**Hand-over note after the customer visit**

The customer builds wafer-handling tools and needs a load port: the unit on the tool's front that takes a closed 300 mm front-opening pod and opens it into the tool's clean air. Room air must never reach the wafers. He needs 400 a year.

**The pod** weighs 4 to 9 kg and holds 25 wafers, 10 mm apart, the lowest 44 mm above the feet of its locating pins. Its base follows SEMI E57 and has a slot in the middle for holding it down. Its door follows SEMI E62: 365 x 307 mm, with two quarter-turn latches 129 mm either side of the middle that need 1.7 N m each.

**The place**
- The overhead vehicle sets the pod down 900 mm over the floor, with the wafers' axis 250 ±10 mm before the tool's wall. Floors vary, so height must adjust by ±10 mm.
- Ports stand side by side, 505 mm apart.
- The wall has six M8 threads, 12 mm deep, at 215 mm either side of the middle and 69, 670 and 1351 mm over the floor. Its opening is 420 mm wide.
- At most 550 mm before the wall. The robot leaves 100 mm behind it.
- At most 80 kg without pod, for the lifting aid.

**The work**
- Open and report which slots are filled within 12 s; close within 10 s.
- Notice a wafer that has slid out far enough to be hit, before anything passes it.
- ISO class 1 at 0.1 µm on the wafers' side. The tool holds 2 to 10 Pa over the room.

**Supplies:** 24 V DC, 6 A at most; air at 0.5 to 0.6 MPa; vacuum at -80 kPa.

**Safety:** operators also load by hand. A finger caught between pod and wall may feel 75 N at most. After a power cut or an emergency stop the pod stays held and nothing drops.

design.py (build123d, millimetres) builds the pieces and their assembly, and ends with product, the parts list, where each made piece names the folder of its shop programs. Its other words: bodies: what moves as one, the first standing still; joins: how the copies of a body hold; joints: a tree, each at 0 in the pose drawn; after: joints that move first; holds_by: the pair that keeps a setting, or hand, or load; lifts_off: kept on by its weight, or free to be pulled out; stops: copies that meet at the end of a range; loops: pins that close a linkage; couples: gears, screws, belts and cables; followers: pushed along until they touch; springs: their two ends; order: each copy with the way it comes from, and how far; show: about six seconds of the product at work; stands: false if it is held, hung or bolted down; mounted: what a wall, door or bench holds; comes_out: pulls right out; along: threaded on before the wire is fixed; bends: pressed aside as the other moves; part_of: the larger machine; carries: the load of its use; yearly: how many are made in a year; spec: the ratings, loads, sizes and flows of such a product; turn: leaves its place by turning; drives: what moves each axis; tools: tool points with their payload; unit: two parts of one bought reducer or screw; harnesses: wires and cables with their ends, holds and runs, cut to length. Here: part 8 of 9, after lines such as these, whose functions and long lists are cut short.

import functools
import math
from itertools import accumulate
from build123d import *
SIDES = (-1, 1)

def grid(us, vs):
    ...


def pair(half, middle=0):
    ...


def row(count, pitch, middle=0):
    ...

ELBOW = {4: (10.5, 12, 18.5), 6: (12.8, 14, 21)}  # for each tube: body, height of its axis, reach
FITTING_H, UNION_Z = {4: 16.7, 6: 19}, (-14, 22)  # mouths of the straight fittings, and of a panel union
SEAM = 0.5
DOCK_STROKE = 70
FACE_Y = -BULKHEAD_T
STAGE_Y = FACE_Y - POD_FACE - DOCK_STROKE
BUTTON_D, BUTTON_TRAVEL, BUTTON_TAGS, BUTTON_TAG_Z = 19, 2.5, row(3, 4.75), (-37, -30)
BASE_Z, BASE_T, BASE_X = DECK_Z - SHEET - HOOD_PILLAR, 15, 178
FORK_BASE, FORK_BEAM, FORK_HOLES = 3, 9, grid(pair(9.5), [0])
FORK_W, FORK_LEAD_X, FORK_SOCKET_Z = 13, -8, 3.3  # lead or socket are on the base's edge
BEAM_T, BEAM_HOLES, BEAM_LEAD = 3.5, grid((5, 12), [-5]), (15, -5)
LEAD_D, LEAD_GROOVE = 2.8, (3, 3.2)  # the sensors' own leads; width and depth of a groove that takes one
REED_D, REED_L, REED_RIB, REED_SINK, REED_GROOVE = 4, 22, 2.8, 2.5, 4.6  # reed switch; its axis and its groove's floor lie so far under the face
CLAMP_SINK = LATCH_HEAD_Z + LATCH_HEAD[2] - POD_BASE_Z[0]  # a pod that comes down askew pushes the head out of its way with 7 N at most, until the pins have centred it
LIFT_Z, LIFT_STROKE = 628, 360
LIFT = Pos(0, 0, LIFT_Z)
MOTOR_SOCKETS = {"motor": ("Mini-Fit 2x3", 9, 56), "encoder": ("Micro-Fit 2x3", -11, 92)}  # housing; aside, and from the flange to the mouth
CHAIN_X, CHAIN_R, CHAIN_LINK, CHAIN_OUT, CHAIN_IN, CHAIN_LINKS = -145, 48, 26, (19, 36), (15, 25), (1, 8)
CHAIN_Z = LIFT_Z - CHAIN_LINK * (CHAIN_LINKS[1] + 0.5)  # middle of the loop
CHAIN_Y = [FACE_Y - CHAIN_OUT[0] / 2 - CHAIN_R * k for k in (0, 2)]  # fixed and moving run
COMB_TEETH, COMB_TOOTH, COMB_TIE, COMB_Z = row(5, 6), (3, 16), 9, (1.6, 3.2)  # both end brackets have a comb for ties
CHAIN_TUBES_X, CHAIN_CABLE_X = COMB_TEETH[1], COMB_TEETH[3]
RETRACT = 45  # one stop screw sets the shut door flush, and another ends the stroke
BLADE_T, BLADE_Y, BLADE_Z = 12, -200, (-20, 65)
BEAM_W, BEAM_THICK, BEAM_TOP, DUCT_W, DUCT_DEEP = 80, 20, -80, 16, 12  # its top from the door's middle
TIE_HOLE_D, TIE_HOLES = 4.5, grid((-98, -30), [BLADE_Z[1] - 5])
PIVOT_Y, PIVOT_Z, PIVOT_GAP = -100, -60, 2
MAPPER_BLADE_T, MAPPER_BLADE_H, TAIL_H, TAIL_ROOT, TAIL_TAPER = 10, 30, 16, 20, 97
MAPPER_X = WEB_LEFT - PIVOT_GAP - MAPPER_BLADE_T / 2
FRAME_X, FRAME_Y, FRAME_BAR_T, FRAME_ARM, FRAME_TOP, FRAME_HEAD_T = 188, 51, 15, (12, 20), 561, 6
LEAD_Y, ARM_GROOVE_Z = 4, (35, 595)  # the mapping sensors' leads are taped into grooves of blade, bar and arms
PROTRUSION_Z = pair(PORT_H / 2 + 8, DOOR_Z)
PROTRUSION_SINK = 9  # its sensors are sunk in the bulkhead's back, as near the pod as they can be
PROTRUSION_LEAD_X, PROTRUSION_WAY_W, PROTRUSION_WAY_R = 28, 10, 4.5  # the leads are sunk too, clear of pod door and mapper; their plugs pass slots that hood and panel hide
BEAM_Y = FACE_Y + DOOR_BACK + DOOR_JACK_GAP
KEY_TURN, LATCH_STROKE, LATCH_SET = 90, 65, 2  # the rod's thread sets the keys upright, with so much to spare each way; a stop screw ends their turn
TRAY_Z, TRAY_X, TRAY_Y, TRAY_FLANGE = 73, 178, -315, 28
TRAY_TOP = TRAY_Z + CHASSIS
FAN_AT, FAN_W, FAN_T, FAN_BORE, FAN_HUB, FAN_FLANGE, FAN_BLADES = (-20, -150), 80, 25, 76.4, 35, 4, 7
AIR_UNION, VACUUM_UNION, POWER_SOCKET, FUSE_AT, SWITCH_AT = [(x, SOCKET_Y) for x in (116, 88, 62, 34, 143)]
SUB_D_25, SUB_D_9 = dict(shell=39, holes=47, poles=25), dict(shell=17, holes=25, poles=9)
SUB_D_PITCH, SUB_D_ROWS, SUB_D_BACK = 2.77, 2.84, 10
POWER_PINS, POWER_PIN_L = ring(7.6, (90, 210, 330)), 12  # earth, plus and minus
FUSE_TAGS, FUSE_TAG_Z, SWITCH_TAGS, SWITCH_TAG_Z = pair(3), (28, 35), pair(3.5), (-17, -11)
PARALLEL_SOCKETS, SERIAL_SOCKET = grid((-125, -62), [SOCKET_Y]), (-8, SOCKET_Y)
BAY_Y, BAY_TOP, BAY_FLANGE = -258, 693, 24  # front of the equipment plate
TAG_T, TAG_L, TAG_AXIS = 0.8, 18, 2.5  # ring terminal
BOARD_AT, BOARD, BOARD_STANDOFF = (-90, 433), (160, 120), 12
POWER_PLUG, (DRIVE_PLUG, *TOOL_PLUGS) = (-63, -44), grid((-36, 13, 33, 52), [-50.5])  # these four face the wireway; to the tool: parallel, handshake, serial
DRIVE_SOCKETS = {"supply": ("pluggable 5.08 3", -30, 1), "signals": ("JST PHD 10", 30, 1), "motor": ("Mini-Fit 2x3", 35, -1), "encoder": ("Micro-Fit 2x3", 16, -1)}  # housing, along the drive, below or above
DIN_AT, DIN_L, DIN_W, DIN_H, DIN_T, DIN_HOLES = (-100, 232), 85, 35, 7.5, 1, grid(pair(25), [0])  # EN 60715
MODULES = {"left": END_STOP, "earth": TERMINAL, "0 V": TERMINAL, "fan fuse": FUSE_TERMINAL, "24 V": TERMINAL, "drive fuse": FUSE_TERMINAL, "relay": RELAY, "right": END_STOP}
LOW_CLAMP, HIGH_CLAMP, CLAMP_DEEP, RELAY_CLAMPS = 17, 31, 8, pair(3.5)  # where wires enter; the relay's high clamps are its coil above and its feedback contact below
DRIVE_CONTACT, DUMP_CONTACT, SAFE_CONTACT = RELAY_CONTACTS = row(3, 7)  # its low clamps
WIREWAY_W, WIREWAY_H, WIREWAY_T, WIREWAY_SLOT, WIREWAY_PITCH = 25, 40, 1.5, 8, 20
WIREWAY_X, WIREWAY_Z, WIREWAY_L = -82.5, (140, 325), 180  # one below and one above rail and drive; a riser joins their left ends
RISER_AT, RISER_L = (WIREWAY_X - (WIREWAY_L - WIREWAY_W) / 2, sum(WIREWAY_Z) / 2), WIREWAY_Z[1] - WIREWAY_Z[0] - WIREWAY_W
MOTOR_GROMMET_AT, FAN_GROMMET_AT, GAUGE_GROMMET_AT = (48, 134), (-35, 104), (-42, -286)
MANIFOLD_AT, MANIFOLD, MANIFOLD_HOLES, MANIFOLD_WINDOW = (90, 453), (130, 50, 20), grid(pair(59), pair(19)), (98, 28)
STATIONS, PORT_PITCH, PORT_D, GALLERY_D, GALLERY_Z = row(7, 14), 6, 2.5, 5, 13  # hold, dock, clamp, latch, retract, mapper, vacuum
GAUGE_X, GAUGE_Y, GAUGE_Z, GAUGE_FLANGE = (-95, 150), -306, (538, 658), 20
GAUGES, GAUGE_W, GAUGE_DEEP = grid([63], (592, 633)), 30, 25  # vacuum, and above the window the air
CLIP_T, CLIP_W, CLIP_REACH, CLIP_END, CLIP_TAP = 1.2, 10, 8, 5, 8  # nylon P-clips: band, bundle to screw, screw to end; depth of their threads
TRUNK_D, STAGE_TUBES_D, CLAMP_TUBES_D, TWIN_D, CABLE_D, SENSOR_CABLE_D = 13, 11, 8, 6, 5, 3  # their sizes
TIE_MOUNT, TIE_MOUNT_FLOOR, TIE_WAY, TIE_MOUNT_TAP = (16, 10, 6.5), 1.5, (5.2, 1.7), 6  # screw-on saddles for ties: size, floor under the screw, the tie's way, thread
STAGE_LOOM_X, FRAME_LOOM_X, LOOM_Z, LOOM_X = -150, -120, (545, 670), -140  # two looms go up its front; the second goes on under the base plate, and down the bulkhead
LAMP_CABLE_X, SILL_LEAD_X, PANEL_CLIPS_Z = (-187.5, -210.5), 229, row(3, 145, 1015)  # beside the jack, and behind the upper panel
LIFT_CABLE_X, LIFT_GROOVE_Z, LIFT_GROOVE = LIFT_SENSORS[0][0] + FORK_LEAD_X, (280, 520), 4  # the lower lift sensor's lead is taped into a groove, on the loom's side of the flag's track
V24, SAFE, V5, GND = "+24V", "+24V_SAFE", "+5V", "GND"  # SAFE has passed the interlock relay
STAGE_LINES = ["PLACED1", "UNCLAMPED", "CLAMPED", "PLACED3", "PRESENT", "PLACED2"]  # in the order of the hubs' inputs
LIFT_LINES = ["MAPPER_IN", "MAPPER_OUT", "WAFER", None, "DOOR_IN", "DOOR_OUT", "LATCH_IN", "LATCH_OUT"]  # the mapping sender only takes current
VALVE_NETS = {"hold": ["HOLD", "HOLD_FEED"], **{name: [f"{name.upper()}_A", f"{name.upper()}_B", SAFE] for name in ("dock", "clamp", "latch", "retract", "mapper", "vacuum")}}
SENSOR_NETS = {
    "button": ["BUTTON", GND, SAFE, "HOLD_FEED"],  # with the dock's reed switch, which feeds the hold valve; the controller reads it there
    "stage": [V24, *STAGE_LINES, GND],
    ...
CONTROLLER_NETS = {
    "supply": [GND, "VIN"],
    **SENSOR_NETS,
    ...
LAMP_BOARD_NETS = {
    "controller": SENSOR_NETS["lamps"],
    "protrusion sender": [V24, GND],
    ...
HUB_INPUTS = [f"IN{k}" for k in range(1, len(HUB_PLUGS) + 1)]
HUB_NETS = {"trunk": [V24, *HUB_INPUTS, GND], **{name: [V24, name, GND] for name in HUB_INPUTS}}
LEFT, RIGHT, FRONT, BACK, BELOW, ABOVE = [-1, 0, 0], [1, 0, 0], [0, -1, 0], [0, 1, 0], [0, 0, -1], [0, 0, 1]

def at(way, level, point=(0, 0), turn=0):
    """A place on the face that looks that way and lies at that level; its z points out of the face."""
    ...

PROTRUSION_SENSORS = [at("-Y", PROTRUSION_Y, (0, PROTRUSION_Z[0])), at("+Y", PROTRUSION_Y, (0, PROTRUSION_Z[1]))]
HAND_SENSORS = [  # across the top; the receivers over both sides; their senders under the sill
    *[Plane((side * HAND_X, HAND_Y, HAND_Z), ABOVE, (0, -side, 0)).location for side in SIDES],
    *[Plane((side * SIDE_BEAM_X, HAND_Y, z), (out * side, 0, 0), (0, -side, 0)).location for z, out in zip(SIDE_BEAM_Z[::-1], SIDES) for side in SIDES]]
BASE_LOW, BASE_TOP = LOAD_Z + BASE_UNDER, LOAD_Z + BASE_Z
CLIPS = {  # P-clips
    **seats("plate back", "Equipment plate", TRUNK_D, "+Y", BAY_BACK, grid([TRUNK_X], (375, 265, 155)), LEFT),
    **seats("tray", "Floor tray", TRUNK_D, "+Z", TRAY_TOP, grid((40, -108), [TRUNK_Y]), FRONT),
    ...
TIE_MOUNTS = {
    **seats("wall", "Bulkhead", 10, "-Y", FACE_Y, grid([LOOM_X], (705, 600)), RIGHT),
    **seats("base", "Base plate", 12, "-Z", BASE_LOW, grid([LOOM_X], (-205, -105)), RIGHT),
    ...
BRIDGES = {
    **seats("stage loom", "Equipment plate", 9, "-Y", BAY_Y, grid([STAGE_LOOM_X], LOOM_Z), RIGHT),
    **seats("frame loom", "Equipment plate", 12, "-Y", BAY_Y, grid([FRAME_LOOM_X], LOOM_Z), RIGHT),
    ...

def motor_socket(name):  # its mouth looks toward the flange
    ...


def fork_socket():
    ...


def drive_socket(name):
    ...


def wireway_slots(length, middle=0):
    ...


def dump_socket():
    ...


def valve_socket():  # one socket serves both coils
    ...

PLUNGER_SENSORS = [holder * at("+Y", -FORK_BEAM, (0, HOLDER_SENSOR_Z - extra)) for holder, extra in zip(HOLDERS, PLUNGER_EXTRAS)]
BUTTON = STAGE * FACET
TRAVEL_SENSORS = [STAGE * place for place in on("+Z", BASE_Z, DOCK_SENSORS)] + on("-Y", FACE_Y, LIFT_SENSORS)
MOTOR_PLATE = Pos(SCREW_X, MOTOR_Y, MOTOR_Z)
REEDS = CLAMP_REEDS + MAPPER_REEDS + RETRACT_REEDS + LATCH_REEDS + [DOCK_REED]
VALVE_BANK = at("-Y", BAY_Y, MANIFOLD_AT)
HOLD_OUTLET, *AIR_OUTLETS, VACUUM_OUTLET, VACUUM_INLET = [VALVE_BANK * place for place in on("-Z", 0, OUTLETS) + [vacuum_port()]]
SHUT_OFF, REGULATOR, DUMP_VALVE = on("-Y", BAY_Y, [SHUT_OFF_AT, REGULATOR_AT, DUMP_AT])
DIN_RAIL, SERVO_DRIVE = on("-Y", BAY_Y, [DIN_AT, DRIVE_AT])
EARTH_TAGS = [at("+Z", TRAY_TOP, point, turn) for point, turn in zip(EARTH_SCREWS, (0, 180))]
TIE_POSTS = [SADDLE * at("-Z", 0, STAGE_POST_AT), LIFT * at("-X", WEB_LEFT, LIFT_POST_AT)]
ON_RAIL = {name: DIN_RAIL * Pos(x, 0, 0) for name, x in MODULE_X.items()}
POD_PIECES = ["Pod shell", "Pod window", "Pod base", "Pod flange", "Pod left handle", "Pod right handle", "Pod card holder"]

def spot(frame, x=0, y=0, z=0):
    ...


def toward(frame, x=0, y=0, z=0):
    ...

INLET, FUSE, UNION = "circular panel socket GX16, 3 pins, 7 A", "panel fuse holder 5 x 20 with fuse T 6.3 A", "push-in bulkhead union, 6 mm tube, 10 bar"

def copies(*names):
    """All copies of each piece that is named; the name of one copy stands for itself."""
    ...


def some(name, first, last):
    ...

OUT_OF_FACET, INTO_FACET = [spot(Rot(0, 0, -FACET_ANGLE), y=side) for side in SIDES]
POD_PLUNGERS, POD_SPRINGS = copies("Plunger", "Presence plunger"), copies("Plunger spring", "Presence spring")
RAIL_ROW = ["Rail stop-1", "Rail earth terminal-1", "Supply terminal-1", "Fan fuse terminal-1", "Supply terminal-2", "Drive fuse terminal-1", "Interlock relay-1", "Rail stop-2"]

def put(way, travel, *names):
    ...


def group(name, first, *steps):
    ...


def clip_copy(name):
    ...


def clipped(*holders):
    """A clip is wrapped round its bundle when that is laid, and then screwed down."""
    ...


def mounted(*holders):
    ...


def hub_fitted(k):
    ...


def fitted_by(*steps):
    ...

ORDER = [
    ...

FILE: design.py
    group("gauges", ["Gauge panel"], put(BELOW, 10, "Gauge grommet"), put(FRONT, 30, "Vacuum switch", "Pressure switch"), put(BACK, 30, *some("Elbow", 5, 6))),
    group("equipment", ["Equipment plate"],
          put(BACK, 10, "Equipment nut"), put(BACK, 15, "Controller standoff"), put(FRONT, 10, "Grommet", "Fan grommet", "Clip nut"), put(ABOVE, 10, "Edge strip"),
          put(FRONT, 20, "Controller board"), put(FRONT, 15, "Controller screw"),
          put(FRONT, 20, "DIN rail"), put(FRONT, 20, "DIN rail screw"), *[put(RIGHT, DIN_L, copy) for copy in RAIL_ROW],
          put(FRONT, 20, "Wireway"), put(FRONT, 50, "Riser"), put(FRONT, 50, "Wireway screw"),
          put(FRONT, 20, "Servo drive", "Shut-off valve"), put(FRONT, 20, "@air set"), put(FRONT, 20, "@dump valve"), put(FRONT, 60, "Device screw"),
          put(FRONT, 30, "@valve bank"), put(FRONT, 50, "Manifold screw"), put(FRONT, 20, "@gauges"), put(FRONT, 60, "Gauge panel screw")),
    group("tray", ["Floor tray"],
          put(BELOW, 10, "Tray nut"), put(ABOVE, 15, "Cable post"), put(ABOVE, 30, "Fan frame", "Fan rotor"), put(ABOVE, 35, "Fan screw"),
          put(BELOW, 30, "Union"), put(ABOVE, 25, "Union nut"), put(ABOVE, 20, "Power socket"), put(BELOW, 15, "Power socket nut"),
          put(BELOW, 40, "Fuse holder"), put(ABOVE, 40, "Fuse holder nut"), put(BELOW, 25, "Power switch"),
          put(ABOVE, 15, "Parallel socket", "Serial socket"), put(BELOW, 12, "Jack screw"), put(ABOVE, 10, "Earth terminal"), put(ABOVE, 10, "Earth washer"), put(ABOVE, 15, "Earth screw"),
          put(ABOVE, 60, "@equipment"), put(ABOVE, 15, "Equipment foot screw"), put(FRONT, 10, "Wireway lid"), put(FRONT, 10, "Riser lid")),
    put(FRONT, 350, "@tray"), put(FRONT, 20, "Tray screw", "Equipment top screw"),
    put(FRONT, 15, "Lamp board standoff", "Panel standoff"), put(FRONT, 15, "Lamp board"), put(FRONT, 15, "Lamp board screw"),
    *clipped("Equipment plate", "Floor tray", "Cable post", "Bulkhead", "Base plate", "Hanger"), put(BACK, 10, "Door lid"), put(BACK, 15, "Door lid screw"),
    put(ABOVE, 15, "Hood standoff"), {"put": ["Stage hood-1"], "path": [[0, 0, 10], [0, -20, 0], [0, 0, 150]]}, put(ABOVE, 15, "Hood screw"),
    *[group(f"pod sensor {k}", [holder], put(BACK, 20, f"Plunger sensor-{k}"), put(BACK, 20, *some("Plunger sensor screw", 2 * k - 1, 2 * k)))
      for k, holder in enumerate(copies("Sensor holder", "Presence holder"), 1)],
    group("yoke", ["Clamp yoke"],
          *[step for k, way in ((1, FRONT), (2, BACK)) for step in (put(way, 15, f"Roller pin-{k}"), put(way, 15, f"Cam roller outer-{k}", f"Cam roller inner-{k}"))]),

    group("clamp", ["Cam ring"],
          put(BELOW, 25, "Cam post"), put(ABOVE, 20, "Clamp bush"), put(ABOVE, 65, "Clamp latch"),
          {**put(RIGHT, 20, "Cross pin"), "aside": {copy: [0, 0, CLAMP_SINK - SEAM] for copy in copies("Cam ring", "Cam post", "Clamp bush")}},  # with the latch pushed right down
          put(BELOW, 45, "@yoke"), put(RIGHT, 20, "Detent body", "Detent ball"),
          put(BELOW, 35, "Clamp washer"), put(BELOW, 35, "Pull spring"), put(BELOW, 15, "Clamp collar"), put(RIGHT, 25, "Collar pin")),
    group("dock plate", ["Dock plate"],
          put(ABOVE, 15, "Kinematic pin"), put(BELOW, 20, "Kinematic pin screw"), put(BELOW, 40, "@clamp"), put(BELOW, 20, "Cam ring screw"),
          put(BELOW, 25, *POD_PLUNGERS), put(BELOW, 40, *POD_SPRINGS), *[put(BELOW, 45, f"@pod sensor {k}") for k in range(1, 5)], put(BELOW, 45, "Sensor holder screw")),
    put(ABOVE, 60, "@dock plate"), put(ABOVE, 30, "Dock plate screw"),
    group("nose", ["Stage nose"],
          put(ABOVE, 10, "Nose top"), put(INTO_FACET, 10, "Button plate"), put(OUT_OF_FACET, 12, "Button plate screw"),
          put(OUT_OF_FACET, 45, "Button body", "Button cap"), put(INTO_FACET, 35, "Button nut"), put(FRONT, 10, "Label-2")),
    put(FRONT, 130, "@nose"), put(LEFT, 15, *some("Nose screw", 1, 2)), put(RIGHT, 15, *some("Nose screw", 3, 4)),
    put(BELOW, 20, "Stage floor"), put(BELOW, 15, "Stage floor screw"),
    *[group(f"cheek {k}", [f"Rear cheek-{k}"], put(BACK, 10, *some("Rear cheek nut", 3 * k - 2, 3 * k)), put(FRONT, 10, *some("Rear cover nut", 3 * k - 2, 3 * k))) for k in (1, 2)],
    put(LEFT, 30, "@cheek 1"), put(RIGHT, 30, "@cheek 2"), put(FRONT, 25, "Rear cheek screw"), put(BACK, 10, "Rear cover"), put(BACK, 15, "Rear cover screw"),
    put(FRONT, 15, "Wall washer", "Jack pad"), put(FRONT, 40, "Wall bolt", "Foot bolt", "Jack bolt"),
    group("upper panel", ["Upper panel"], put(BACK, 25, "Green lens", "Blue lens", "Yellow lens", "Amber lens", "Red lens")),
    put(FRONT, 500, "@upper panel"),
    group("lower cover", ["Lower cover"], put(BACK, 10, "Pane nut"), put(FRONT, 10, "Window pane", "Label-1"), put(FRONT, 15, "Pane screw")),
    put(FRONT, 500, "@lower cover"), put(FRONT, 15, "Panel screw"),
    group("pod", POD_PIECES, put(BACK, 330, "Wafer"), put(BACK, 30, "Pod door")),
    put(ABOVE, 500, "@pod"),
]

BODIES = {
    "frame": ["Bulkhead"],
    "stage": ["Dock carriage", "Saddle", "Saddle screw", "Dock post", "Dock post screw", "Dock flag", "Dock flag washer", "Dock flag screw", "Dock lug", "Dock lug screw", "Dock rod", "Dock rod nut",
              "Dock rod washer", "Large rod sleeve-1", "Presence spring", "Presence holder", "Clamp mount",
              "Dock plate", "Dock plate screw", "Kinematic pin", "Kinematic pin screw", "Plunger spring", "Sensor holder", "Sensor holder screw", "Plunger sensor",
              "Plunger sensor screw", "Clamp actuator", "Clamp actuator screw", *some("Throttle", 1, 2), "Clamp bush", "Cam ring", "Cam post", "Cam ring screw",
              *some("Reed sensor", 1, 2), *some("Reed screw", 1, 2), "Hanger", "Tie post-1", *fitted_by(*clipped("Hanger"), *mounted("Saddle"), *hub_fitted(1))],
    "pod": [*POD_PIECES, "Wafer"],
    **{f"plunger {k}": [plunger] for k, plunger in enumerate(POD_PLUNGERS, 1)},
    "clamp cup": ["Clamp shaft", "Clamp cup", "Clamp set screw", "Clamp spring"],
    "clamp follower": ["Clamp yoke", "Roller pin", "Cam roller inner", "Detent body", "Clamp washer", "Pull spring"],  # washer and spring stand with the latch as the yoke turns on
    "detent": ["Detent ball"],
    **{f"cam roller {k}": [roller] for k, roller in enumerate(copies("Cam roller outer"), 1)},
    "clamp latch": ["Clamp latch", "Cross pin", "Clamp collar", "Collar pin"],
    "lift": ["Lift carriage", "Lift plate", "Lift plate screw", "Lift web", "Lift web screw", "Lift flag", "Lift flag screw", "Nut housing", "Nut housing screw", "Ball nut",
             "Nut flange screw", "Chain bracket", "Chain bracket screw", "Door rail", "Door rail screw", "Retract block", "Retract block screw", "Door cylinder-1",
             "Door cylinder nut", "Door regulator", "Shut stop screw", "Shut stop nut", "Pivot bearing outer", "Mapper bracket", "Mapper bracket screw", "Mapper cylinder", "Mapper cylinder screw",
             *some("Throttle", 3, 5), "Web dowel", "Door rail pin", "Grease nipple", "Retract stop screw", "Retract stop nut", "Chain end", "Chain end screw", "Chain end nut",
             "Mapper stop", "Mapper stop foot screw", "Mapper stop screw", "Mapper stop nut",
             "Reed holder", *some("Reed sensor", 3, 6), *some("Reed screw", 3, 6), "Tie post-2", *fitted_by(*mounted("Lift web", "Lift plate", "Retract block"), *hub_fitted(2))],
    "screw": ["Ball screw", "Fixed bearing", "Bearing lock nut", "Free bearing", "Circlip", "Large pulley", "Large pulley set screw"],
    "motor": ["Motor shaft", "Small pulley", "Small pulley set screw"],
    "door": ["Door carriage", "Door blade", "Door blade screw", "Door rod", "Door rod nut", "Door rod washer", "Small rod sleeve", "Door beam", "Beam foot screw", "Beam head screw", "Door body", "Door face",
             "Door face screw", "Door seal", "Door lid", "Door lid screw", "Suction cup", "Door pin", *some("Elbow", 1, 2), "Vacuum tee", "Tee screw", "Key block", "Key block screw", "Key bearing outer",
             "Link rail", "Link rail screw", "Latch block", "Latch block screw", "Latch cylinder", "Latch throttle", "Beam dowel", "Beam head washer", "Door jack screw", *fitted_by(*mounted("Door body")), "Duct cover", "Duct cover screw",
             "Latch cylinder set screw", "Latch stop", "Latch stop foot screw", "Latch stop screw", "Latch stop nut", "Latch reed holder", *some("Reed sensor", 7, 8), *some("Reed screw", 7, 8)],
    "link": ["Link carriage", "Latch link", "Link screw", "Link pin", "Link roller", "Latch dog", "Latch dog screw",
             "Latch rod", "Latch rod nut", "Latch rod washer", "Large rod sleeve-2"],  # the rollers turn on their pins
    "left key": ["Latch key-1", "Key lever-1", "Lever pin-1", *some("Key bearing inner", 1, 2)],
    "right key": ["Latch key-2", "Key lever-2", "Lever pin-2", *some("Key bearing inner", 3, 4)],
    "mapper": ["Pivot bearing inner", "Bearing spacer", "Blade spacer", "Mapper shaft", "Mapper blade", "Pivot washer", "Pivot nut", "Mapper bar", "Mapper bar screw",
               "Mapper arm", "Mapper arm screw", "Mapper head", "Mapper head screw", "Mapping sensor", "Mapping sensor screw"],
    "mapper rod": ["Mapper rod", "Mapper clevis", "Clevis screw", "Clevis pin", "Clevis roller"],  # the roller turns on its pin
    "fan": ["Fan rotor"],
    "button": ["Button cap"],
    "pod door": ["Pod door"],
}
KEY_BODIES = ("left key", "right key")
DOCKED = {"dock": DOCK_STROKE, "pod door": DOCK_STROKE}
UNLATCHED = {**DOCKED, "latch": LATCH_STROKE}
OPENED = {**UNLATCHED, "retract": RETRACT}


# ---- Tubes and wires. In a run, a number is the free length to the next hold or end, and points are where the fitter leads it
CORE_COLOURS = ["white", "brown", "green", "yellow", "grey", "pink", "blue", "red", "black", "violet"]  # DIN 47100
RAIL_COLOURS = {V24: "red", SAFE: "orange", GND: "black", "PE": "green-yellow"}
INLET_AMPS, DRIVE_AMPS, BOARD_AMPS, BRAKE_AMPS, FAN_AMPS, DUMP_AMPS, COIL_AMPS, SENSOR_AMPS, LINE_AMPS, SIGNAL_AMPS = 6, 4.2, 1, 0.3, 0.1, 0.06, 0.025, 0.02, 0.025, 0.01
NUMBERED = "a numbered sleeve, and the same number at its socket"
# In the wireways, over the plate and outward from the middle: signals lie on the floor, and supply wires under the lid
LANES = {"signals": (11, 0), "fan": (24, 5), "bond": (24, -5), "board": (24, -2), "feed": (31, 0), "drive": (31, 0)}
DUCT_SLOTS = wireway_slots(WIREWAY_L, WIREWAY_X)
LOWER_DUCT, UPPER_DUCT = WIREWAY_Z
COMBS = {"fixed": at("-Y", FACE_Y - COMB_Z[1], (CHAIN_X, CHAIN_Z + CHAIN_LINK * (CHAIN_LINKS[0] + 1) + COMB_TIE)),
         "moving": LIFT * at("+Y", CHAIN_Y[1] - CHAIN_OUT[0] / 2 + COMB_Z[1], (CHAIN_X, CHAIN_LINK / 2 + COMB_TIE))}
LIFT_CABLE_D, STAGE_CABLE_D = 5.4, 4.9
FRONT_STRIP = (STAGE_Y - 139, BASE_LOW + BASE_T / 2)  # the base plate's front edge; ties go round it through the windows
BLADE_TOP, MAPPER_GROOVE_Z = LIFT_Z + BLADE_Z[1], LIFT_Z + PIVOT_Z + MAPPER_BLADE_H / 2 - LEAD_GROOVE[1]
ARM_LEAD = (FRAME_X + FRAME_ARM[0] / 2, FRAME_Y + FRAME_ARM[1] - LEAD_GROOVE[1] + LEAD_D / 2)
ARM_TAPES_Z, HEAD_LEAD_Z = row(5, 125, 885), LIFT_Z + FRAME_TOP + FRAME_HEAD_T + LEAD_D / 2


def tie(copy, point, along):
    return {"tie": copy, "at": list(point), "along": along}


def tape(copy, point, along):
    return {"by": "tape", "on": copy, "at": list(point), "along": along}


def breakout(point, along):
    return {"at": list(point), "along": along}


def lane(name, duct, x):
    height, aside = LANES[name]
    return [x, BAY_Y - height, duct + (aside if duct == UPPER_DUCT else -aside)]


def corner(name, duct):
    """Where the lane turns into the riser."""
    return lane(name, duct, RISER_AT[0] - LANES[name][1])


def slot(name, duct, k, side):
    """Out of the lane through the k-th gap between the fingers, in the wireway's lower (-1) or upper (1) wall."""
    x, y, z = lane(name, duct, DUCT_SLOTS[k - 1])
    return [x, y, z], [x, y, duct + side * (WIREWAY_W / 2 + 6)]


HOLDS = {
    **{name: {"by": clip_copy(name), "at": spot(place, z=d / 2 + CLIP_T), "along": toward(place, y=1)} for name, (_, d, place) in CLIPS.items()},
    **{name: tie(f"Tie mount-{k}", spot(place, z=TIE_MOUNT[2] + d / 2), toward(place, y=1)) for k, (name, (_, d, place)) in enumerate(TIE_MOUNTS.items(), 1)},
    **{name: tie(f"{holder}-1", spot(place, z=d / 2), toward(place, y=1)) for name, (holder, d, place) in BRIDGES.items()},
    **{f"{end} {name} comb": tie(copy, spot(comb, x, 0, d / 2), ABOVE) for (end, comb), copy in zip(COMBS.items(), ("Drag chain-1", "Chain end-1"))
       for name, x, d in (("tube", CHAIN_TUBES_X, TRUNK_D), ("cable", CHAIN_CABLE_X, LIFT_CABLE_D))},
    **{f"{name} strip": tie("Base plate-1", (x, FRONT_STRIP[0] - d / 2, FRONT_STRIP[1]), RIGHT) for name, x, d in (("button", -135, 4), ("reed", -45, LEAD_D), ("tube", 95, 8))},
    "stage post": tie("Tie post-1", spot(TIE_POSTS[0], -8, 0, 28), ABOVE), "lift post": tie("Tie post-2", spot(TIE_POSTS[1], 10, 0, 55), RIGHT),
    **{f"blade {k}": tie("Door blade-1", (0, y, BLADE_TOP + 5), BACK) for k, (y, _z) in enumerate(TIE_HOLES, 1)},
    "beam head": breakout((0, BEAM_Y + DUCT_DEEP / 2, 905), ABOVE),
    **{f"groove {k}": tape("Bulkhead-1", (LIFT_CABLE_X, FACE_Y + LIFT_GROOVE - LEAD_D / 2, z), ABOVE) for k, z in enumerate(row(3, 90, sum(LIFT_GROOVE_Z) / 2), 1)},
    **{f"{name} channel": tape("Bulkhead-1", (PROTRUSION_LEAD_X, LEAD_D / 2 - PROTRUSION_SINK, z + side * 20), ABOVE) | {"after": copies("Protrusion sensor screw")[-1]}
       for name, side, z in zip(("lower", "upper"), SIDES, PROTRUSION_Z)},
    **{f"mapper blade {k}": hold("Mapper blade-1", (MAPPER_X, y, MAPPER_GROOVE_Z + LEAD_D), BACK) for k, hold, y in ((1, tie, -75), (2, tape, 25))},
    **{f"bar {k}": tape("Mapper bar-1", (x, FRAME_Y + LEAD_Y, MAPPER_GROOVE_Z + LEAD_D / 2), RIGHT) for k, x in enumerate((*pair(35, MAPPER_X), 70), 1)},
    **{name: hold for hand, side, arm in zip(("left", "right"), SIDES, copies("Mapper arm")) for name, hold in {
        f"{hand} bar": tape("Mapper bar-1", (side * 155, FRAME_Y + LEAD_Y, MAPPER_GROOVE_Z + LEAD_D / 2), RIGHT),
        **{f"{hand} arm {k}": tape(arm, (side * ARM_LEAD[0], ARM_LEAD[1], z), ABOVE) for k, z in enumerate(ARM_TAPES_Z, 1)},
        f"{hand} head": tape("Mapper head-1", (side * 160, FRAME_Y + LEAD_Y, HEAD_LEAD_Z), RIGHT)}.items()},
    **{f"{name} fork": breakout(lane(name, duct, x), RIGHT) for name, duct, x in (("feed", LOWER_DUCT, -90), ("drive", UPPER_DUCT, -70), ("board", UPPER_DUCT, -138))},
    "fan fork": breakout(corner("fan", LOWER_DUCT), ABOVE),
    **{f"{name} fork {k}": breakout(lane("signals", duct, x), RIGHT) for name, duct, xs in (("upper", UPPER_DUCT, (-72, -94)), ("lower", LOWER_DUCT, (-132, -94))) for k, x in enumerate(xs, 1)},
}


def harness(name, after, ends, runs, **conductors):
    stops = [stop for run in runs for stop in (run["via"] if isinstance(run, dict) else run) if isinstance(stop, str)]
    return {"name": name, "after": after, "ends": ends, "holds": {stop: HOLDS[stop] for stop in stops if stop not in ends}, "runs": runs, **conductors}


def covered(cover, *via):
    return {"via": list(via), "cover": cover}


def dressed(*via):
    return {"via": list(via), "dressed": True}


def ducted(duct, *via):
    return {**dressed(*via), "in": duct}


def chained(name, length):
    """Down the fixed run of the drag chain, round its bend and up the moving run."""
    start, end = f"fixed {name} comb", f"moving {name} comb"
    (x, near, _z), (_x, far, _z) = HOLDS[start]["at"], HOLDS[end]["at"]
    return {"via": [start, length, [x, near, CHAIN_Z], [x, (near + far) / 2, CHAIN_Z - CHAIN_R], [x, far, CHAIN_Z], end], "chain": True}


# Ends
def board_plugs(board, plugs, names, **more):
    return {f"{name} plug": {"board": board, "ref": f"J{list(plugs).index(name) + 1}", "keyed": NUMBERED, **more} for name in names}


def controller(*names):
    return board_plugs("Controller board-1", CONTROLLER_NETS, names)


def lamp_board(*names):
    return board_plugs("Lamp board-1", LAMP_BOARD_NETS, names)


def hub(k, *names):
    return board_plugs(f"Sensor hub-{k}", HUB_NETS, names)


def end(copy, by, mouth, **more):
    """Its wires or its tube leave along the z of the mouth."""
    return {"on": copy, "by": by, "at": spot(mouth), "out": toward(mouth, z=1), **more}


def plug(copy, housing, mouth, **more):
    return end(copy, housing, mouth, row=toward(mouth, x=1), **more)


def tags(copy, by, face, pins, **more):
    """One wire at each named point of the face."""
    middle = [sum(values) / len(pins) for values in zip(*pins.values())]
    return end(copy, by, face * Pos(*middle), pins={str(name): spot(face, *point) for name, point in pins.items()}, **more)


def rail_clamps(module, side, pins):
    """Clamps (along the rail, height) in the lower (-1) or upper (1) end of a module."""
    face = ON_RAIL[module] * at("+Y" if side > 0 else "-Y", side * MODULES[module][1] / 2)
    return tags(RAIL_ROW[list(MODULES).index(module)], "ferrule", face, {name: (x, -side * height) for name, (x, height) in pins.items()})


def rail_clamp(module, side, height, x=0):
    return rail_clamps(module, side, {1: (x, height)})


def solder_cups(copy, point, size, poles):
    long = (size["poles"] + 1) // 2
    cups = grid(row(long, SUB_D_PITCH), [SUB_D_ROWS / 2]) + grid(row(long - 1, SUB_D_PITCH), [-SUB_D_ROWS / 2])
    return tags(copy, "solder", at("+Z", TRAY_TOP + SUB_D_BACK, point), {pole: cups[pole - 1] for pole in poles})


def earth_tag(k):
    return end(f"Earth screw-{k}", "ring M4", EARTH_TAGS[k - 1] * at("+X", TAG_L, (0, TAG_AXIS)), drawn=f"Earth terminal-{k}")


def elbow(copy, place, tube=4):
    _body, axis, reach = ELBOW[tube]
    return end(copy, "fitting", place * at("+X", reach, (0, axis)))


def outlets(names, first):
    places = [HOLD_OUTLET, *AIR_OUTLETS, VACUUM_OUTLET]
    return {f"{name} valve": end(f"Outlet fitting-{k}", "fitting", places[k - 1] * Pos(0, 0, FITTING_H[4])) for k, name in enumerate(names, first)}


def reed(k):
    return end(f"Reed sensor-{k}", "lead", REEDS[k - 1] * at("+X", REED_L / 2, (0, -REED_SINK)))


def beam_sensor(copy, place):
    return end(copy, "lead", place * at("+X", BEAM_LEAD[0], (BEAM_LEAD[1], 0)))


def travel_sensor(k):
    return end(f"Travel sensor-{k}", "lead", TRAVEL_SENSORS[k - 1] * at("+Y", FORK_W / 2, (FORK_LEAD_X, FORK_BASE / 2)))


# What runs between them
def wire(net, a, b, size, amps, k=0):
    """Supply rails have their own colours; the other wires of a plug take the remaining ones in turn."""
    others = [colour for colour in CORE_COLOURS if colour not in RAIL_COLOURS.values()]
    return [net, a, b, f"{size} {RAIL_COLOURS.get(net, others[k % len(others)])}", amps]


def plug_wires(name, to, poles, amps):
    """From each pin of a controller's plug to a pole of the other end."""
    nets = CONTROLLER_NETS[name]
    return [wire(net, f"{name} plug.{k}", f"{to}.{pole}", "AWG26", amps * (len(nets) if net in (V24, GND) else 1), k) for k, (net, pole) in enumerate(zip(nets, poles), 1)]


def sensor_lead(sensor, to, *pins, amps=SENSOR_AMPS):
    """A sensor's own lead, cut to length and crimped into the plug: (net, pin) for brown, black and blue, or for brown and blue."""
    colours = ("brown", "black", "blue") if len(pins) == 3 else ("brown", "blue")
    return {"kind": f"{len(pins)}x0.14 flex cable", "d": LEAD_D, "from": sensor, "to": f"{to} plug",
            "cores": [[net, str(k), str(pin), colour, amps] for k, ((net, pin), colour) in enumerate(zip(pins, colours), 1)]}


def lead_to(plugs, name, sensor, *pins, amps=SENSOR_AMPS):
    return sensor_lead(sensor, name, *[(plugs[name][pin - 1], pin) for pin in pins], amps=amps)


def hub_cable(name, lines, d):
    pins = [(V24, 1), *[(f"{line}>{HUB_INPUTS[k]}", k + 2) for k, line in enumerate(lines) if line], (GND, len(HUB_NETS["trunk"]))]
    return {"kind": f"{2 * math.ceil(len(pins) / 2)}x0.14 robot cable", "d": d, "from": f"{name} plug", "to": "trunk plug",
            "cores": [[net, str(k), str(pin), colour, SENSOR_AMPS * len(lines) if net in (V24, GND) else SIGNAL_AMPS] for k, ((net, pin), colour) in enumerate(zip(pins, CORE_COLOURS), 1)]}


def pin_to_pin(kind, d, a, b, cores):
    return {"kind": kind, "d": d, "from": a, "to": b, "cores": [[net, str(k), str(k), colour, amps] for k, (net, colour, amps) in enumerate(cores, 1)]}


def tube(a, b, d=4):
    return {"kind": {4: "PU hose 4x2.5", 6: "PU hose 6x4"}[d], "d": d, "from": a, "to": b}


def by_piece(*ends):
    return {terminal["on"].rpartition("-")[0].lower(): terminal for terminal in ends}


def lone_tube(name, after, a, b, d, *way):
    first, last = ends = by_piece(a, b)
    return harness(name, after, ends, [[first, *way, last]], cables=[tube(first, last, d)])


def lone_wire(name, after, net, a, b, amps, *way):
    first, last = ends = by_piece(a, b)
    return harness(name, after, ends, [[first, *way, last]], wires=[wire(net, f"{first}.1", f"{last}.1", "1 mm2", amps, 1)])


def plunger_wires(k, name):
    return [wire(net, f"{name} plug.{pin}", f"plunger {k}.{pin}", "AWG26", SENSOR_AMPS) for pin, net in enumerate(HUB_NETS[name], 1)]


def plunger_plug(k):
    return {f"plunger {k}": plug(f"Plunger sensor-{k}", "JST GH 3", PLUNGER_SENSORS[k - 1] * fork_socket(), keyed=NUMBERED)}


def drive_plug(name):
    return plug("Servo drive-1", DRIVE_SOCKETS[name][0], SERVO_DRIVE * drive_socket(name))


# The equipment plate is wired on the bench, and then its tray; the looms are laid when both stand in the frame, before their clips are screwed down
ON_PLATE, ON_TRAY, IN_FRAME = copies("Gauge panel screw")[-1], copies("Equipment foot screw")[-1], copies("Lamp board screw")[-1]
INLET_FACE, FUSE_FACE = at("-Z", TRAY_TOP, POWER_SOCKET) * at("-Z", -POWER_PIN_L), at("+Z", TRAY_Z + FUSE_TAG_Z[1], FUSE_AT)
INLET = {name: end("Power socket-1", "solder", INLET_FACE * Pos(x, -y)) for name, (x, y) in zip(("earth", "plus", "minus"), POWER_PINS)}
FUSE = {name: end("Fuse holder-1", "solder", FUSE_FACE * Pos(x, 0)) for name, x in zip(("out", "in"), FUSE_TAGS)}
FAN_PLUG = [-100, BAY_Y - 5, FAN_GROMMET_AT[1]]

POWER_WIRING = [
    lone_wire("Inlet earth", ON_TRAY, "PE", INLET["earth"], earth_tag(1), 0, 73, [70, -288, 106], [82, -273, 90]),
    harness("Switch leads", ON_TRAY,
            {"inlet": INLET["plus"], "fuse": FUSE["in"], "switch": tags("Power switch-1", "spade 4.8", at("+Z", TRAY_Z - SWITCH_TAG_Z[0], SWITCH_AT), dict(enumerate(grid(SWITCH_TAGS, [0]), 1)))},
            [["inlet", 69, [68, -276, 108], "inlet 1", 67, [130, -268, 116], [140, -282, 119], "switch"], ["fuse", 86, [48, -285, 122], [80, -266, 112], "inlet 1"]],
            wires=[["INLET", "inlet.1", "switch.1", "1 mm2 red", INLET_AMPS], ["SWITCHED", "switch.2", "fuse.1", "1 mm2 red", INLET_AMPS]]),
    harness("Feed", ON_TRAY,
            {"inlet": INLET["minus"], "fuse": FUSE["out"], "24 V": rail_clamp("24 V", -1, HIGH_CLAMP), "0 V": rail_clamp("0 V", -1, HIGH_CLAMP)},
            [["inlet", 65, [58, -274, 104], "inlet 2"], ["fuse", 60, [37, -280, 122], [41, -266, 112], "inlet 2"],
             ducted("Wireway-1", "inlet 2", 148, [6, -264, 108], *slot("feed", LOWER_DUCT, 9, -1)[::-1], "feed fork"),
             dressed("feed fork", 64, *slot("feed", LOWER_DUCT, 4, 1), "24 V"), dressed("feed fork", 84, *slot("feed", LOWER_DUCT, 3, 1), "0 V")],
            wires=[wire(V24, "fuse.1", "24 V.1", "1 mm2", INLET_AMPS), wire(GND, "inlet.1", "0 V.1", "1 mm2", INLET_AMPS)]),
    harness("Earth bond", ON_TRAY, {"tray": earth_tag(2), "rail": rail_clamp("earth", -1, LOW_CLAMP)},
            [ducted("Wireway-1", "tray", 233, [-22, -270, 80], *slot("bond", LOWER_DUCT, 8, -1)[::-1], *slot("bond", LOWER_DUCT, 3, 1), "rail")],
            wires=[wire("PE", "tray.1", "rail.1", "1 mm2", 0)]),
    lone_wire("Drive fuse link", ON_PLATE, V24, rail_clamp("24 V", 1, LOW_CLAMP), rail_clamp("drive fuse", 1, HIGH_CLAMP), DRIVE_AMPS, 48, [-102, -282, 292]),
    lone_wire("Relay link", ON_PLATE, "DRIVE_FUSED", rail_clamp("drive fuse", -1, HIGH_CLAMP), rail_clamp("relay", -1, LOW_CLAMP, DRIVE_CONTACT), DRIVE_AMPS, 48, [-95, -282, 172]),
    lone_wire("Fan fuse link", ON_PLATE, V24, rail_clamp("24 V", -1, LOW_CLAMP), rail_clamp("fan fuse", -1, HIGH_CLAMP), FAN_AMPS, 48, [-109, -282, 172]),
    harness("Controller supply", ON_PLATE, {**controller("supply"), "24 V": rail_clamp("24 V", 1, HIGH_CLAMP), "0 V": rail_clamp("0 V", 1, LOW_CLAMP)},
            [dressed("board fork", 87, *slot("board", UPPER_DUCT, 4, -1), "24 V"), dressed("board fork", 67, *slot("board", UPPER_DUCT, 3, -1), "0 V"),
             dressed("board fork", 69, lane("board", UPPER_DUCT, BOARD_AT[0] + POWER_PLUG[0]), "supply plug")],
            wires=[["+24V>VIN", "24 V.1", "supply plug.2", "0.75 mm2 red", BOARD_AMPS], wire(GND, "0 V.1", "supply plug.1", "0.75 mm2", BOARD_AMPS)]),
    harness("Drive supply", ON_PLATE,
            {"drive": drive_plug("supply"), "relay": rail_clamp("relay", 1, LOW_CLAMP, DRIVE_CONTACT), "0 V": rail_clamp("0 V", 1, HIGH_CLAMP), "earth": rail_clamp("earth", 1, HIGH_CLAMP)},
            [dressed("drive fork", 92, *slot("drive", UPPER_DUCT, 8, -1), "drive"), dressed("drive fork", 68, *slot("drive", UPPER_DUCT, 5, -1), "relay"),
             *[dressed("drive fork", 105, *slot("drive", UPPER_DUCT, 3, -1), name) for name in ("0 V", "earth")]],
            wires=[["DRIVE_24V", "relay.1", "drive.1", "1 mm2 orange", DRIVE_AMPS], wire(GND, "0 V.1", "drive.2", "1 mm2", DRIVE_AMPS), wire("PE", "earth.1", "drive.3", "1 mm2", 0)]),
    harness("Fan supply", ON_TRAY,
            {"fuse": rail_clamp("fan fuse", 1, HIGH_CLAMP), "0 V": rail_clamp("0 V", -1, LOW_CLAMP), "fan": {"by": "JST SM 2", "at": FAN_PLUG, "out": LEFT, "row": ABOVE, "mates": "Fan lead.supply"}},
            [["fan", 23.5, "fan 2", 55, [-158, -272, 114], "fan fork"], dressed("fan fork", 101, *slot("fan", LOWER_DUCT, 3, 1), "0 V"),
             ducted("Riser-1", "fan fork", 313, corner("fan", UPPER_DUCT), *slot("fan", UPPER_DUCT, 4, -1), "fuse")],
            wires=[["FAN_24V", "fuse.1", "fan.1", "AWG22 red", FAN_AMPS], wire(GND, "0 V.1", "fan.2", "AWG22", FAN_AMPS)]),
    harness("Fan lead", ON_TRAY,
            {"fan": end("Fan frame-1", "lead", at("-Y", FAN_AT[1] - FAN_W / 2, (FAN_AT[0], TRAY_TOP + FAN_T - 2))), "supply": {"by": "JST SM 2", "at": FAN_PLUG, "out": RIGHT, "row": ABOVE, "mates": "Fan supply.fan"}},
            [covered("sleeve", "fan", 103, [-28, -235, 103], [-37, -259, 104], [-48, -264, 104], "fan 1"), ["fan 1", 23.5, "supply"]],
            wires=[["FAN_24V", "fan.1", "supply.1", "AWG26 red", FAN_AMPS], wire(GND, "fan.2", "supply.2", "AWG26", FAN_AMPS)]),
]

# Each screen is crimped in at the drive's end: the motor cable's with its earth core, the other two with their 0 V core
MOTOR_CORES = [("U", "brown", DRIVE_AMPS), ("V", "grey", DRIVE_AMPS), ("W", "black", DRIVE_AMPS), ("PE", "green-yellow", 0), ("BRAKE_PLUS", "red", BRAKE_AMPS), ("BRAKE_MINUS", "blue", BRAKE_AMPS)]
ENCODER_CORES = [(net, colour, SENSOR_AMPS) for net, colour in zip(("ENCODER_5V", "ENCODER_0V", "A_PLUS", "A_MINUS", "B_PLUS", "B_MINUS"), CORE_COLOURS)]
COMMAND_CORES = [(net, colour, BRAKE_AMPS if net in (SAFE, "BRAKE") else SENSOR_AMPS) for net, colour in zip(CONTROLLER_NETS["servo drive"], CORE_COLOURS)]
PARALLEL_POLES, FEEDBACK_POLES = (23, 14, 15, 16, 17, 1, 2, 3, 25, 24, 9, 10), (11, 12)
HANDSHAKE_POLES, SERIAL_POLES = (25, 1, 2, 4, 7, 8, *range(14, 22), 23, 24), (3, 2, 5)  # SEMI E84, passive side; TIA-574, as a modem
VALVE_COPIES = dict(zip(VALVE_NETS, copies("Hold valve", "Air valve", "Vacuum valve")))
VALVE_PINS = [(name, pin, net) for name, nets in VALVE_NETS.items() for pin, net in enumerate(nets, 1)]
TWISTED = {"cover": "twisted"}  # the three serial wires stay twisted through the loom
SAFE_AMPS = BRAKE_AMPS + len(VALVE_NETS) * COIL_AMPS
RELAY_PINS = {"coil.1": LINE_AMPS, "coil.2": LINE_AMPS, "feeds.1": SAFE_AMPS, "contacts.1": SAFE_AMPS, "feeds.2": DUMP_AMPS, "contacts.2": DUMP_AMPS}
TOOL_SOCKETS = {"parallel": solder_cups("Parallel socket-1", PARALLEL_SOCKETS[0], SUB_D_25, PARALLEL_POLES + FEEDBACK_POLES),
                "handshake": solder_cups("Parallel socket-2", PARALLEL_SOCKETS[1], SUB_D_25, HANDSHAKE_POLES), "serial": solder_cups("Serial socket-1", SERIAL_SOCKET, SUB_D_9, SERIAL_POLES)}
RELAY_LOW, RELAY_HIGH = dict(enumerate(grid((SAFE_CONTACT, DUMP_CONTACT), [LOW_CLAMP]), 1)), dict(enumerate(grid(RELAY_CLAMPS, [HIGH_CLAMP]), 1))
GAUGE_LEADS = {name: end(copy, "lead", at("+Y", GAUGE_Y + GAUGE_DEEP, point) * Pos(-10, 10)) for name, copy, point in zip(("vacuum", "air"), ("Vacuum switch-1", "Pressure switch-1"), GAUGES)}

CONTROL_WIRING = [
    harness("Dump valve", ON_PLATE, {**controller("dump valve"), "coil": plug("Dump valve-1", "JST PH 2", DUMP_VALVE * dump_socket())},
            [covered("twisted", "dump valve plug", 89, [-8, -297, 424], [28, -301, 418], "coil")],
            wires=[wire(net, f"dump valve plug.{k}", f"coil.{k}", "AWG24", DUMP_AMPS, k) for k, net in enumerate(CONTROLLER_NETS["dump valve"], 1)]),

    harness("Valves", ON_PLATE,
            {**controller("valves"), **{name: plug(copy, f"JST PH {len(VALVE_NETS[name])}", VALVE_BANK * at("+Z", MANIFOLD[2], (x, 0)) * valve_socket(), keyed=NUMBERED)
                                        for (name, copy), x in zip(VALVE_COPIES.items(), STATIONS)}},
            [covered("spiral", "valves plug", 109, [-14, -296, 468], [2, -272, 502], "valves 1", 48, "valves 2"),
             ["valves 1", 53, [44, -280, 514], "hold"], ["valves 1", 62, [56, -280, 514], "dock"], ["valves 1", 73, [68, -280, 514], "clamp"],
             ["valves 2", 52, [89, -280, 514], "latch"], ["valves 2", 59, [100, -280, 514], "retract"], ["valves 2", 69, [112, -280, 514], "mapper"], ["valves 2", 81, [124, -280, 514], "vacuum"]],
            wires=[wire(net, f"valves plug.{k}", f"{name}.{pin}", "AWG26", COIL_AMPS, k) for k, (name, pin, net) in enumerate(VALVE_PINS, 1)]),
    harness("Gauge leads", ON_PLATE, {**controller(*GAUGE_LEADS), **GAUGE_LEADS},
            [["vacuum", 80, [40, -268, 572], [22, -274, 546], "gauge leads"], ["air", 115, [38, -268, 612], [26, -270, 560], "gauge leads"],
             *[["gauge leads", 132, [-26, -283, 552], [*GAUGE_GROMMET_AT, GAUGE_Z[0]], [x, -297, 492], f"{name} plug"] for name, x in zip(GAUGE_LEADS, (-47, -37))]],
            cables=[lead_to(CONTROLLER_NETS, name, name, 1, 2, 3) for name in GAUGE_LEADS]),
    harness("Drive commands", ON_PLATE, {**controller("servo drive"), "drive": drive_plug("signals")},
            [["servo drive plug", 57, [-117, -264, 353], "commands 1", 86, "commands 2", 92, [30, -266, 324], "drive"]],
            cables=[pin_to_pin("5x2x0.14 screened cable", 4.7, "servo drive plug", "drive", COMMAND_CORES)]),
    harness("Motor cables", IN_FRAME,
            {**{f"{name} at drive": drive_plug(name) for name in MOTOR_SOCKETS},
             **{name: plug("Lift motor-1", housing, MOTOR_PLATE * at("-Z", 0) * motor_socket(name)) for name, (housing, *_sizes) in MOTOR_SOCKETS.items()}},
            [["motor at drive", 137, [45, -269, 151], [51, -254, 134], [60, -232, 127], "motor cables", 128, [131, -145, 153], "motor"], ["encoder at drive", 146, [38, -257, 138], "motor cables", 150, [116, -150, 160], "encoder"]],
            cables=[pin_to_pin("6x0.75 screened cable", 8.1, "motor at drive", "motor", MOTOR_CORES), pin_to_pin("3x2x0.14 screened cable", 4, "encoder at drive", "encoder", ENCODER_CORES)]),
    harness("Signal loom", ON_TRAY,
            {**controller("relay", *TOOL_SOCKETS), **TOOL_SOCKETS, "coil": rail_clamps("relay", 1, RELAY_HIGH), "feeds": rail_clamps("relay", 1, RELAY_LOW),
             "contacts": rail_clamps("relay", -1, RELAY_LOW), "feedback": rail_clamps("relay", -1, RELAY_HIGH)},
            [dressed("relay plug", 149, [-20, -292, 408], [-21, -290, 390], *slot("signals", UPPER_DUCT, 8, 1)[::-1], "upper fork 1"),
             dressed("serial plug", 74, *slot("signals", UPPER_DUCT, 7, 1)[::-1], "upper fork 1") | TWISTED, dressed("handshake plug", 55, *slot("signals", UPPER_DUCT, 6, 1)[::-1], "upper fork 1"),
             ducted("Wireway-2", "upper fork 1", 22, "upper fork 2"), dressed("parallel plug", 57, *slot("signals", UPPER_DUCT, 5, 1)[::-1], "upper fork 2"),
             *[dressed("upper fork 2", 70, *slot("signals", UPPER_DUCT, 5, -1), name) for name in ("feeds", "coil")],
             ducted("Riser-1", "upper fork 2", 274, corner("signals", UPPER_DUCT), corner("signals", LOWER_DUCT), "lower fork 1"),
             dressed("lower fork 1", 68, *slot("signals", LOWER_DUCT, 3, -1), "parallel"), ducted("Wireway-1", "lower fork 1", 38, "lower fork 2"),
             *[dressed("lower fork 2", 69, *slot("signals", LOWER_DUCT, 5, 1), name) for name in ("contacts", "feedback")],
             dressed("lower fork 2", 90, *slot("signals", LOWER_DUCT, 6, -1), "handshake"), ducted("Wireway-1", "lower fork 2", 133, *slot("signals", LOWER_DUCT, 8, -1), "serial") | TWISTED],
            wires=[*plug_wires("parallel", "parallel", PARALLEL_POLES, LINE_AMPS), *plug_wires("handshake", "handshake", HANDSHAKE_POLES, LINE_AMPS), *plug_wires("serial", "serial", SERIAL_POLES, SIGNAL_AMPS),
                   *[wire(net, f"relay plug.{k}", pin, "AWG24", amps, k) for k, (net, (pin, amps)) in enumerate(zip(CONTROLLER_NETS["relay"], RELAY_PINS.items()), 1)],
                   *[wire(f"RELAY_OPEN_{k}", f"feedback.{k}", f"parallel.{pole}", "AWG24", LINE_AMPS, k) for k, pole in enumerate(FEEDBACK_POLES, 1)]]),
]

FRAME_SENSORS = {name: travel_sensor(k) for k, name in enumerate(("undocked", "docked", "lift_down", "lift_up"), 1)} | {"protrusion": beam_sensor("Protrusion sensor-1", PROTRUSION_SENSORS[0])}
BUTTON_TAG_END = tags("Button body-1", "spade 2.8", BUTTON * at("-Z", BUTTON_TAG_Z[0]), dict(enumerate(grid(BUTTON_TAGS[::2], [0]), 1)), after="@nose")

SENSOR_WIRING = [
    harness("Stage loom", IN_FRAME,
            {**controller("button", "stage"), **hub(1, "trunk", "IN2", "IN3"), "button": BUTTON_TAG_END, "dock reed": reed(9), "unclamped": reed(1), "clamped": reed(2)},
            [["button plug", 96, [-156, -296, 496], "stage loom 1"], ["stage plug", 102, [-146, -300, 498], "stage loom 1"], covered("spiral", "stage loom 1", 125, "stage loom 2"),
             ["stage loom 2", 110, [-141, -264, 738], "cable loop", 245, [-133, -345, 757], [-88, -388, 741], [-43, -345, 725], "cable hanger", 88, [-38, -244, 735], "stage post"],
             ["stage post", 117, [-41, -233, 800], [-38, -228, 828], [-23, -214, 838], "trunk plug"],
             ["unclamped", 83, [-21, -230, 716], [-36, -231, 734], "stage post", 109, [-41, -230, 800], [-41, -219, 822], [-27, -196, 831], "IN2 plug"],
             ["clamped", 95, [-16, -261, 717], [-33, -238, 730], "stage post", 112, [-40, -229, 800], [-36, -217, 824], [-19, -195, 832], "IN3 plug"],
             covered("sleeve", "stage loom 2", 129, [-157, -275, 735], "nose", 90, [-155, -378, 756], [-148, -391, 765], "button strip"),
             ["button strip", 60, [-112, -398, 780], "button"], ["button strip", 90, "reed strip", 90, [-8, -398, 764], [14, -400, 752], "dock reed"]],
            wires=[wire(net, f"button plug.{k}", f"button.{k}", "AWG24", SIGNAL_AMPS) for k, net in enumerate(CONTROLLER_NETS["button"][:2], 1)],
            cables=[hub_cable("stage", STAGE_LINES, STAGE_CABLE_D), lead_to(CONTROLLER_NETS, "button", "dock reed", 3, 4, amps=COIL_AMPS),
                    lead_to(HUB_NETS, "IN2", "unclamped", 2, 3), lead_to(HUB_NETS, "IN3", "clamped", 2, 3)]),
    *[harness(f"Rear plunger {k}", "Hub screw-4", {**hub(1, name), **plunger_plug(k)},  # long enough to be plugged while the dock plate is held over its posts
              [covered("twisted", f"{name} plug", 65, [side * 34, -198, 826], f"rear plunger {k}", 100, [side * 92, -226, 808], [side * 116, -232, 807], f"plunger {k}")], wires=plunger_wires(k, name))
      for k, name, side in ((1, "IN1", -1), (2, "IN6", 1))],
    harness("Front plungers", "Hub screw-4", {**hub(1, "IN4", "IN5"), **plunger_plug(3), **plunger_plug(4)},
            [*[covered("twisted", f"{name} plug", 107, [x, -200, 828], [24, -235, 812], "front plungers") for name, x in (("IN4", 2), ("IN5", 10))],
             covered("twisted", "front plungers", 115, [10, -305, 808], [-18, -326, 807], "plunger 3"), covered("twisted", "front plungers", 95, [12, -300, 807], [16, -324, 806], "plunger 4")],
            wires=plunger_wires(3, "IN4") + plunger_wires(4, "IN5")),
    harness("Frame loom", IN_FRAME,
            {**controller(*FRAME_SENSORS, "lamps", "lift"), **FRAME_SENSORS, **lamp_board("controller"), **hub(2, "trunk")},
            [["undocked plug", 96, [-130, -296, 496], "frame loom 1"], ["docked plug", 95, [-120, -296, 496], "frame loom 1"], ["lift_down plug", 96, [-110, -296, 496], "frame loom 1"],
             ["lift_up plug", 98, [-102, -296, 494], "frame loom 1"], ["lamps plug", 103, [-94, -296, 492], "frame loom 1"], ["protrusion plug", 110, [-86, -297, 490], "frame loom 1"],
             ["lift plug", 125, [-76, -302, 486], [-114, -275, 518], "frame loom 1"],
             covered("spiral", "frame loom 1", 125, "frame loom 2", 118, [-130, -250, 732], "base 1", 100, "base 2", 104, [LOOM_X, -45, 740], "wall 1", 105, "wall 2"),
             ["base 2", 94, [LOOM_X, -70, 768], "dock sensors 1", 58, [-134, -150, 782], "docked"], ["dock sensors 1", 82, [-150, -160, 786], "dock sensors 2", 57, [-138, -228, 780], "undocked"],
             ["base 2", 116, [-134, -60, 764], [-116, -32, 784], "sill 1", 80, "sill 2", 90, [20, -25, 792], [PROTRUSION_LEAD_X, -14, 822], "lower channel", 23, "protrusion"],
             ["wall 1", 76, [-126, -20, 665], "lift_up"], ["wall 2", 115, [-124, -18, 540], "groove 3", 90, "groove 2", 90, "groove 1", 36, "lift_down"],
             covered("sleeve", "wall 2", 101, [-164, -22, 565], "jack 1", 147, "jack 2", 123, [-218, -19, 816], "jamb 1", 145, "jamb 2", 145, "jamb 3", 147, [-219, -19, 1238], [-205, -19, 1270], "lamps"),
             ["lamps", 43, "controller plug"], ["wall 2", 132.5, "fixed cable comb"], chained("cable", 466), ["moving cable comb", 98, [-120, -123, 676], "trunk plug"]],
            wires=plug_wires("lamps", "controller plug", range(1, len(SENSOR_NETS["lamps"]) + 1), SENSOR_AMPS),
            cables=[hub_cable("lift", LIFT_LINES, LIFT_CABLE_D), *[lead_to(CONTROLLER_NETS, name, name, 1, 2, 3) for name in FRAME_SENSORS]]),
    harness("Protrusion sender", IN_FRAME, {**lamp_board("protrusion sender"), "sender": beam_sensor("Protrusion sensor-2", PROTRUSION_SENSORS[1])},
            [["sender", 23, "upper channel", 47, [30, -16, 1236], "protrusion sender plug"]], cables=[lead_to(LAMP_BOARD_NETS, "protrusion sender", "sender", 1, 2)]),
    *[harness(f"{hand.capitalize()} hand beams", IN_FRAME,
              {**lamp_board(f"{hand} hand beam", top), **{name: beam_sensor(f"Hand sensor-{n}", HAND_SENSORS[n - 1]) for name, n in zip(("top", "side", "sill"), (k, k + 2, k + 4))}},
              [["sill", 63, [side * SILL_LEAD_X, -26, 856], f"{hand} sill 1", 145, f"{hand} sill 2", 145, f"{hand} sill 3", 115, [side * 232, -19, 1238], [side * 215, -19, 1254], f"{hand} corner"],
               ["top", 54, [side * 208, -29, 1238], f"{hand} corner", 52, f"{hand} lintel"], ["side", 58, [side * 160, -27, 1222], f"{hand} lintel"],
               [f"{hand} lintel", 53, [side * 102, -23, 1238], f"{top} plug"], [f"{hand} lintel", 86, [side * 76, -23, 1234], f"{hand} hand beam plug"]],
              cables=[lead_to(LAMP_BOARD_NETS, top, "top", *range(1, len(LAMP_BOARD_NETS[top]) + 1)),
                      lead_to(LAMP_BOARD_NETS, f"{hand} hand beam", "sill", 1, 2), lead_to(LAMP_BOARD_NETS, f"{hand} hand beam", "side", 3, 4, 5)])
      for k, hand, side, top in zip((1, 2), ("left", "right"), SIDES, ("hand receiver", "hand sender"))],
    harness("Mapper reeds", "Hub screw-8", {**hub(2, "IN1", "IN2"), "in": reed(3), "out": reed(4)},
            [["in", 61, [-52, -210, 586], "mapper reeds", 104, [-78, -150, 630], [-76, -139, 654], "IN1 plug"],
             ["out", 53, [-48, -210, 586], "mapper reeds", 113, [-80, -144, 628], [-78, -131, 654], "IN2 plug"]],
            cables=[lead_to(HUB_NETS, "IN1", "in", 2, 3), lead_to(HUB_NETS, "IN2", "out", 2, 3)]),
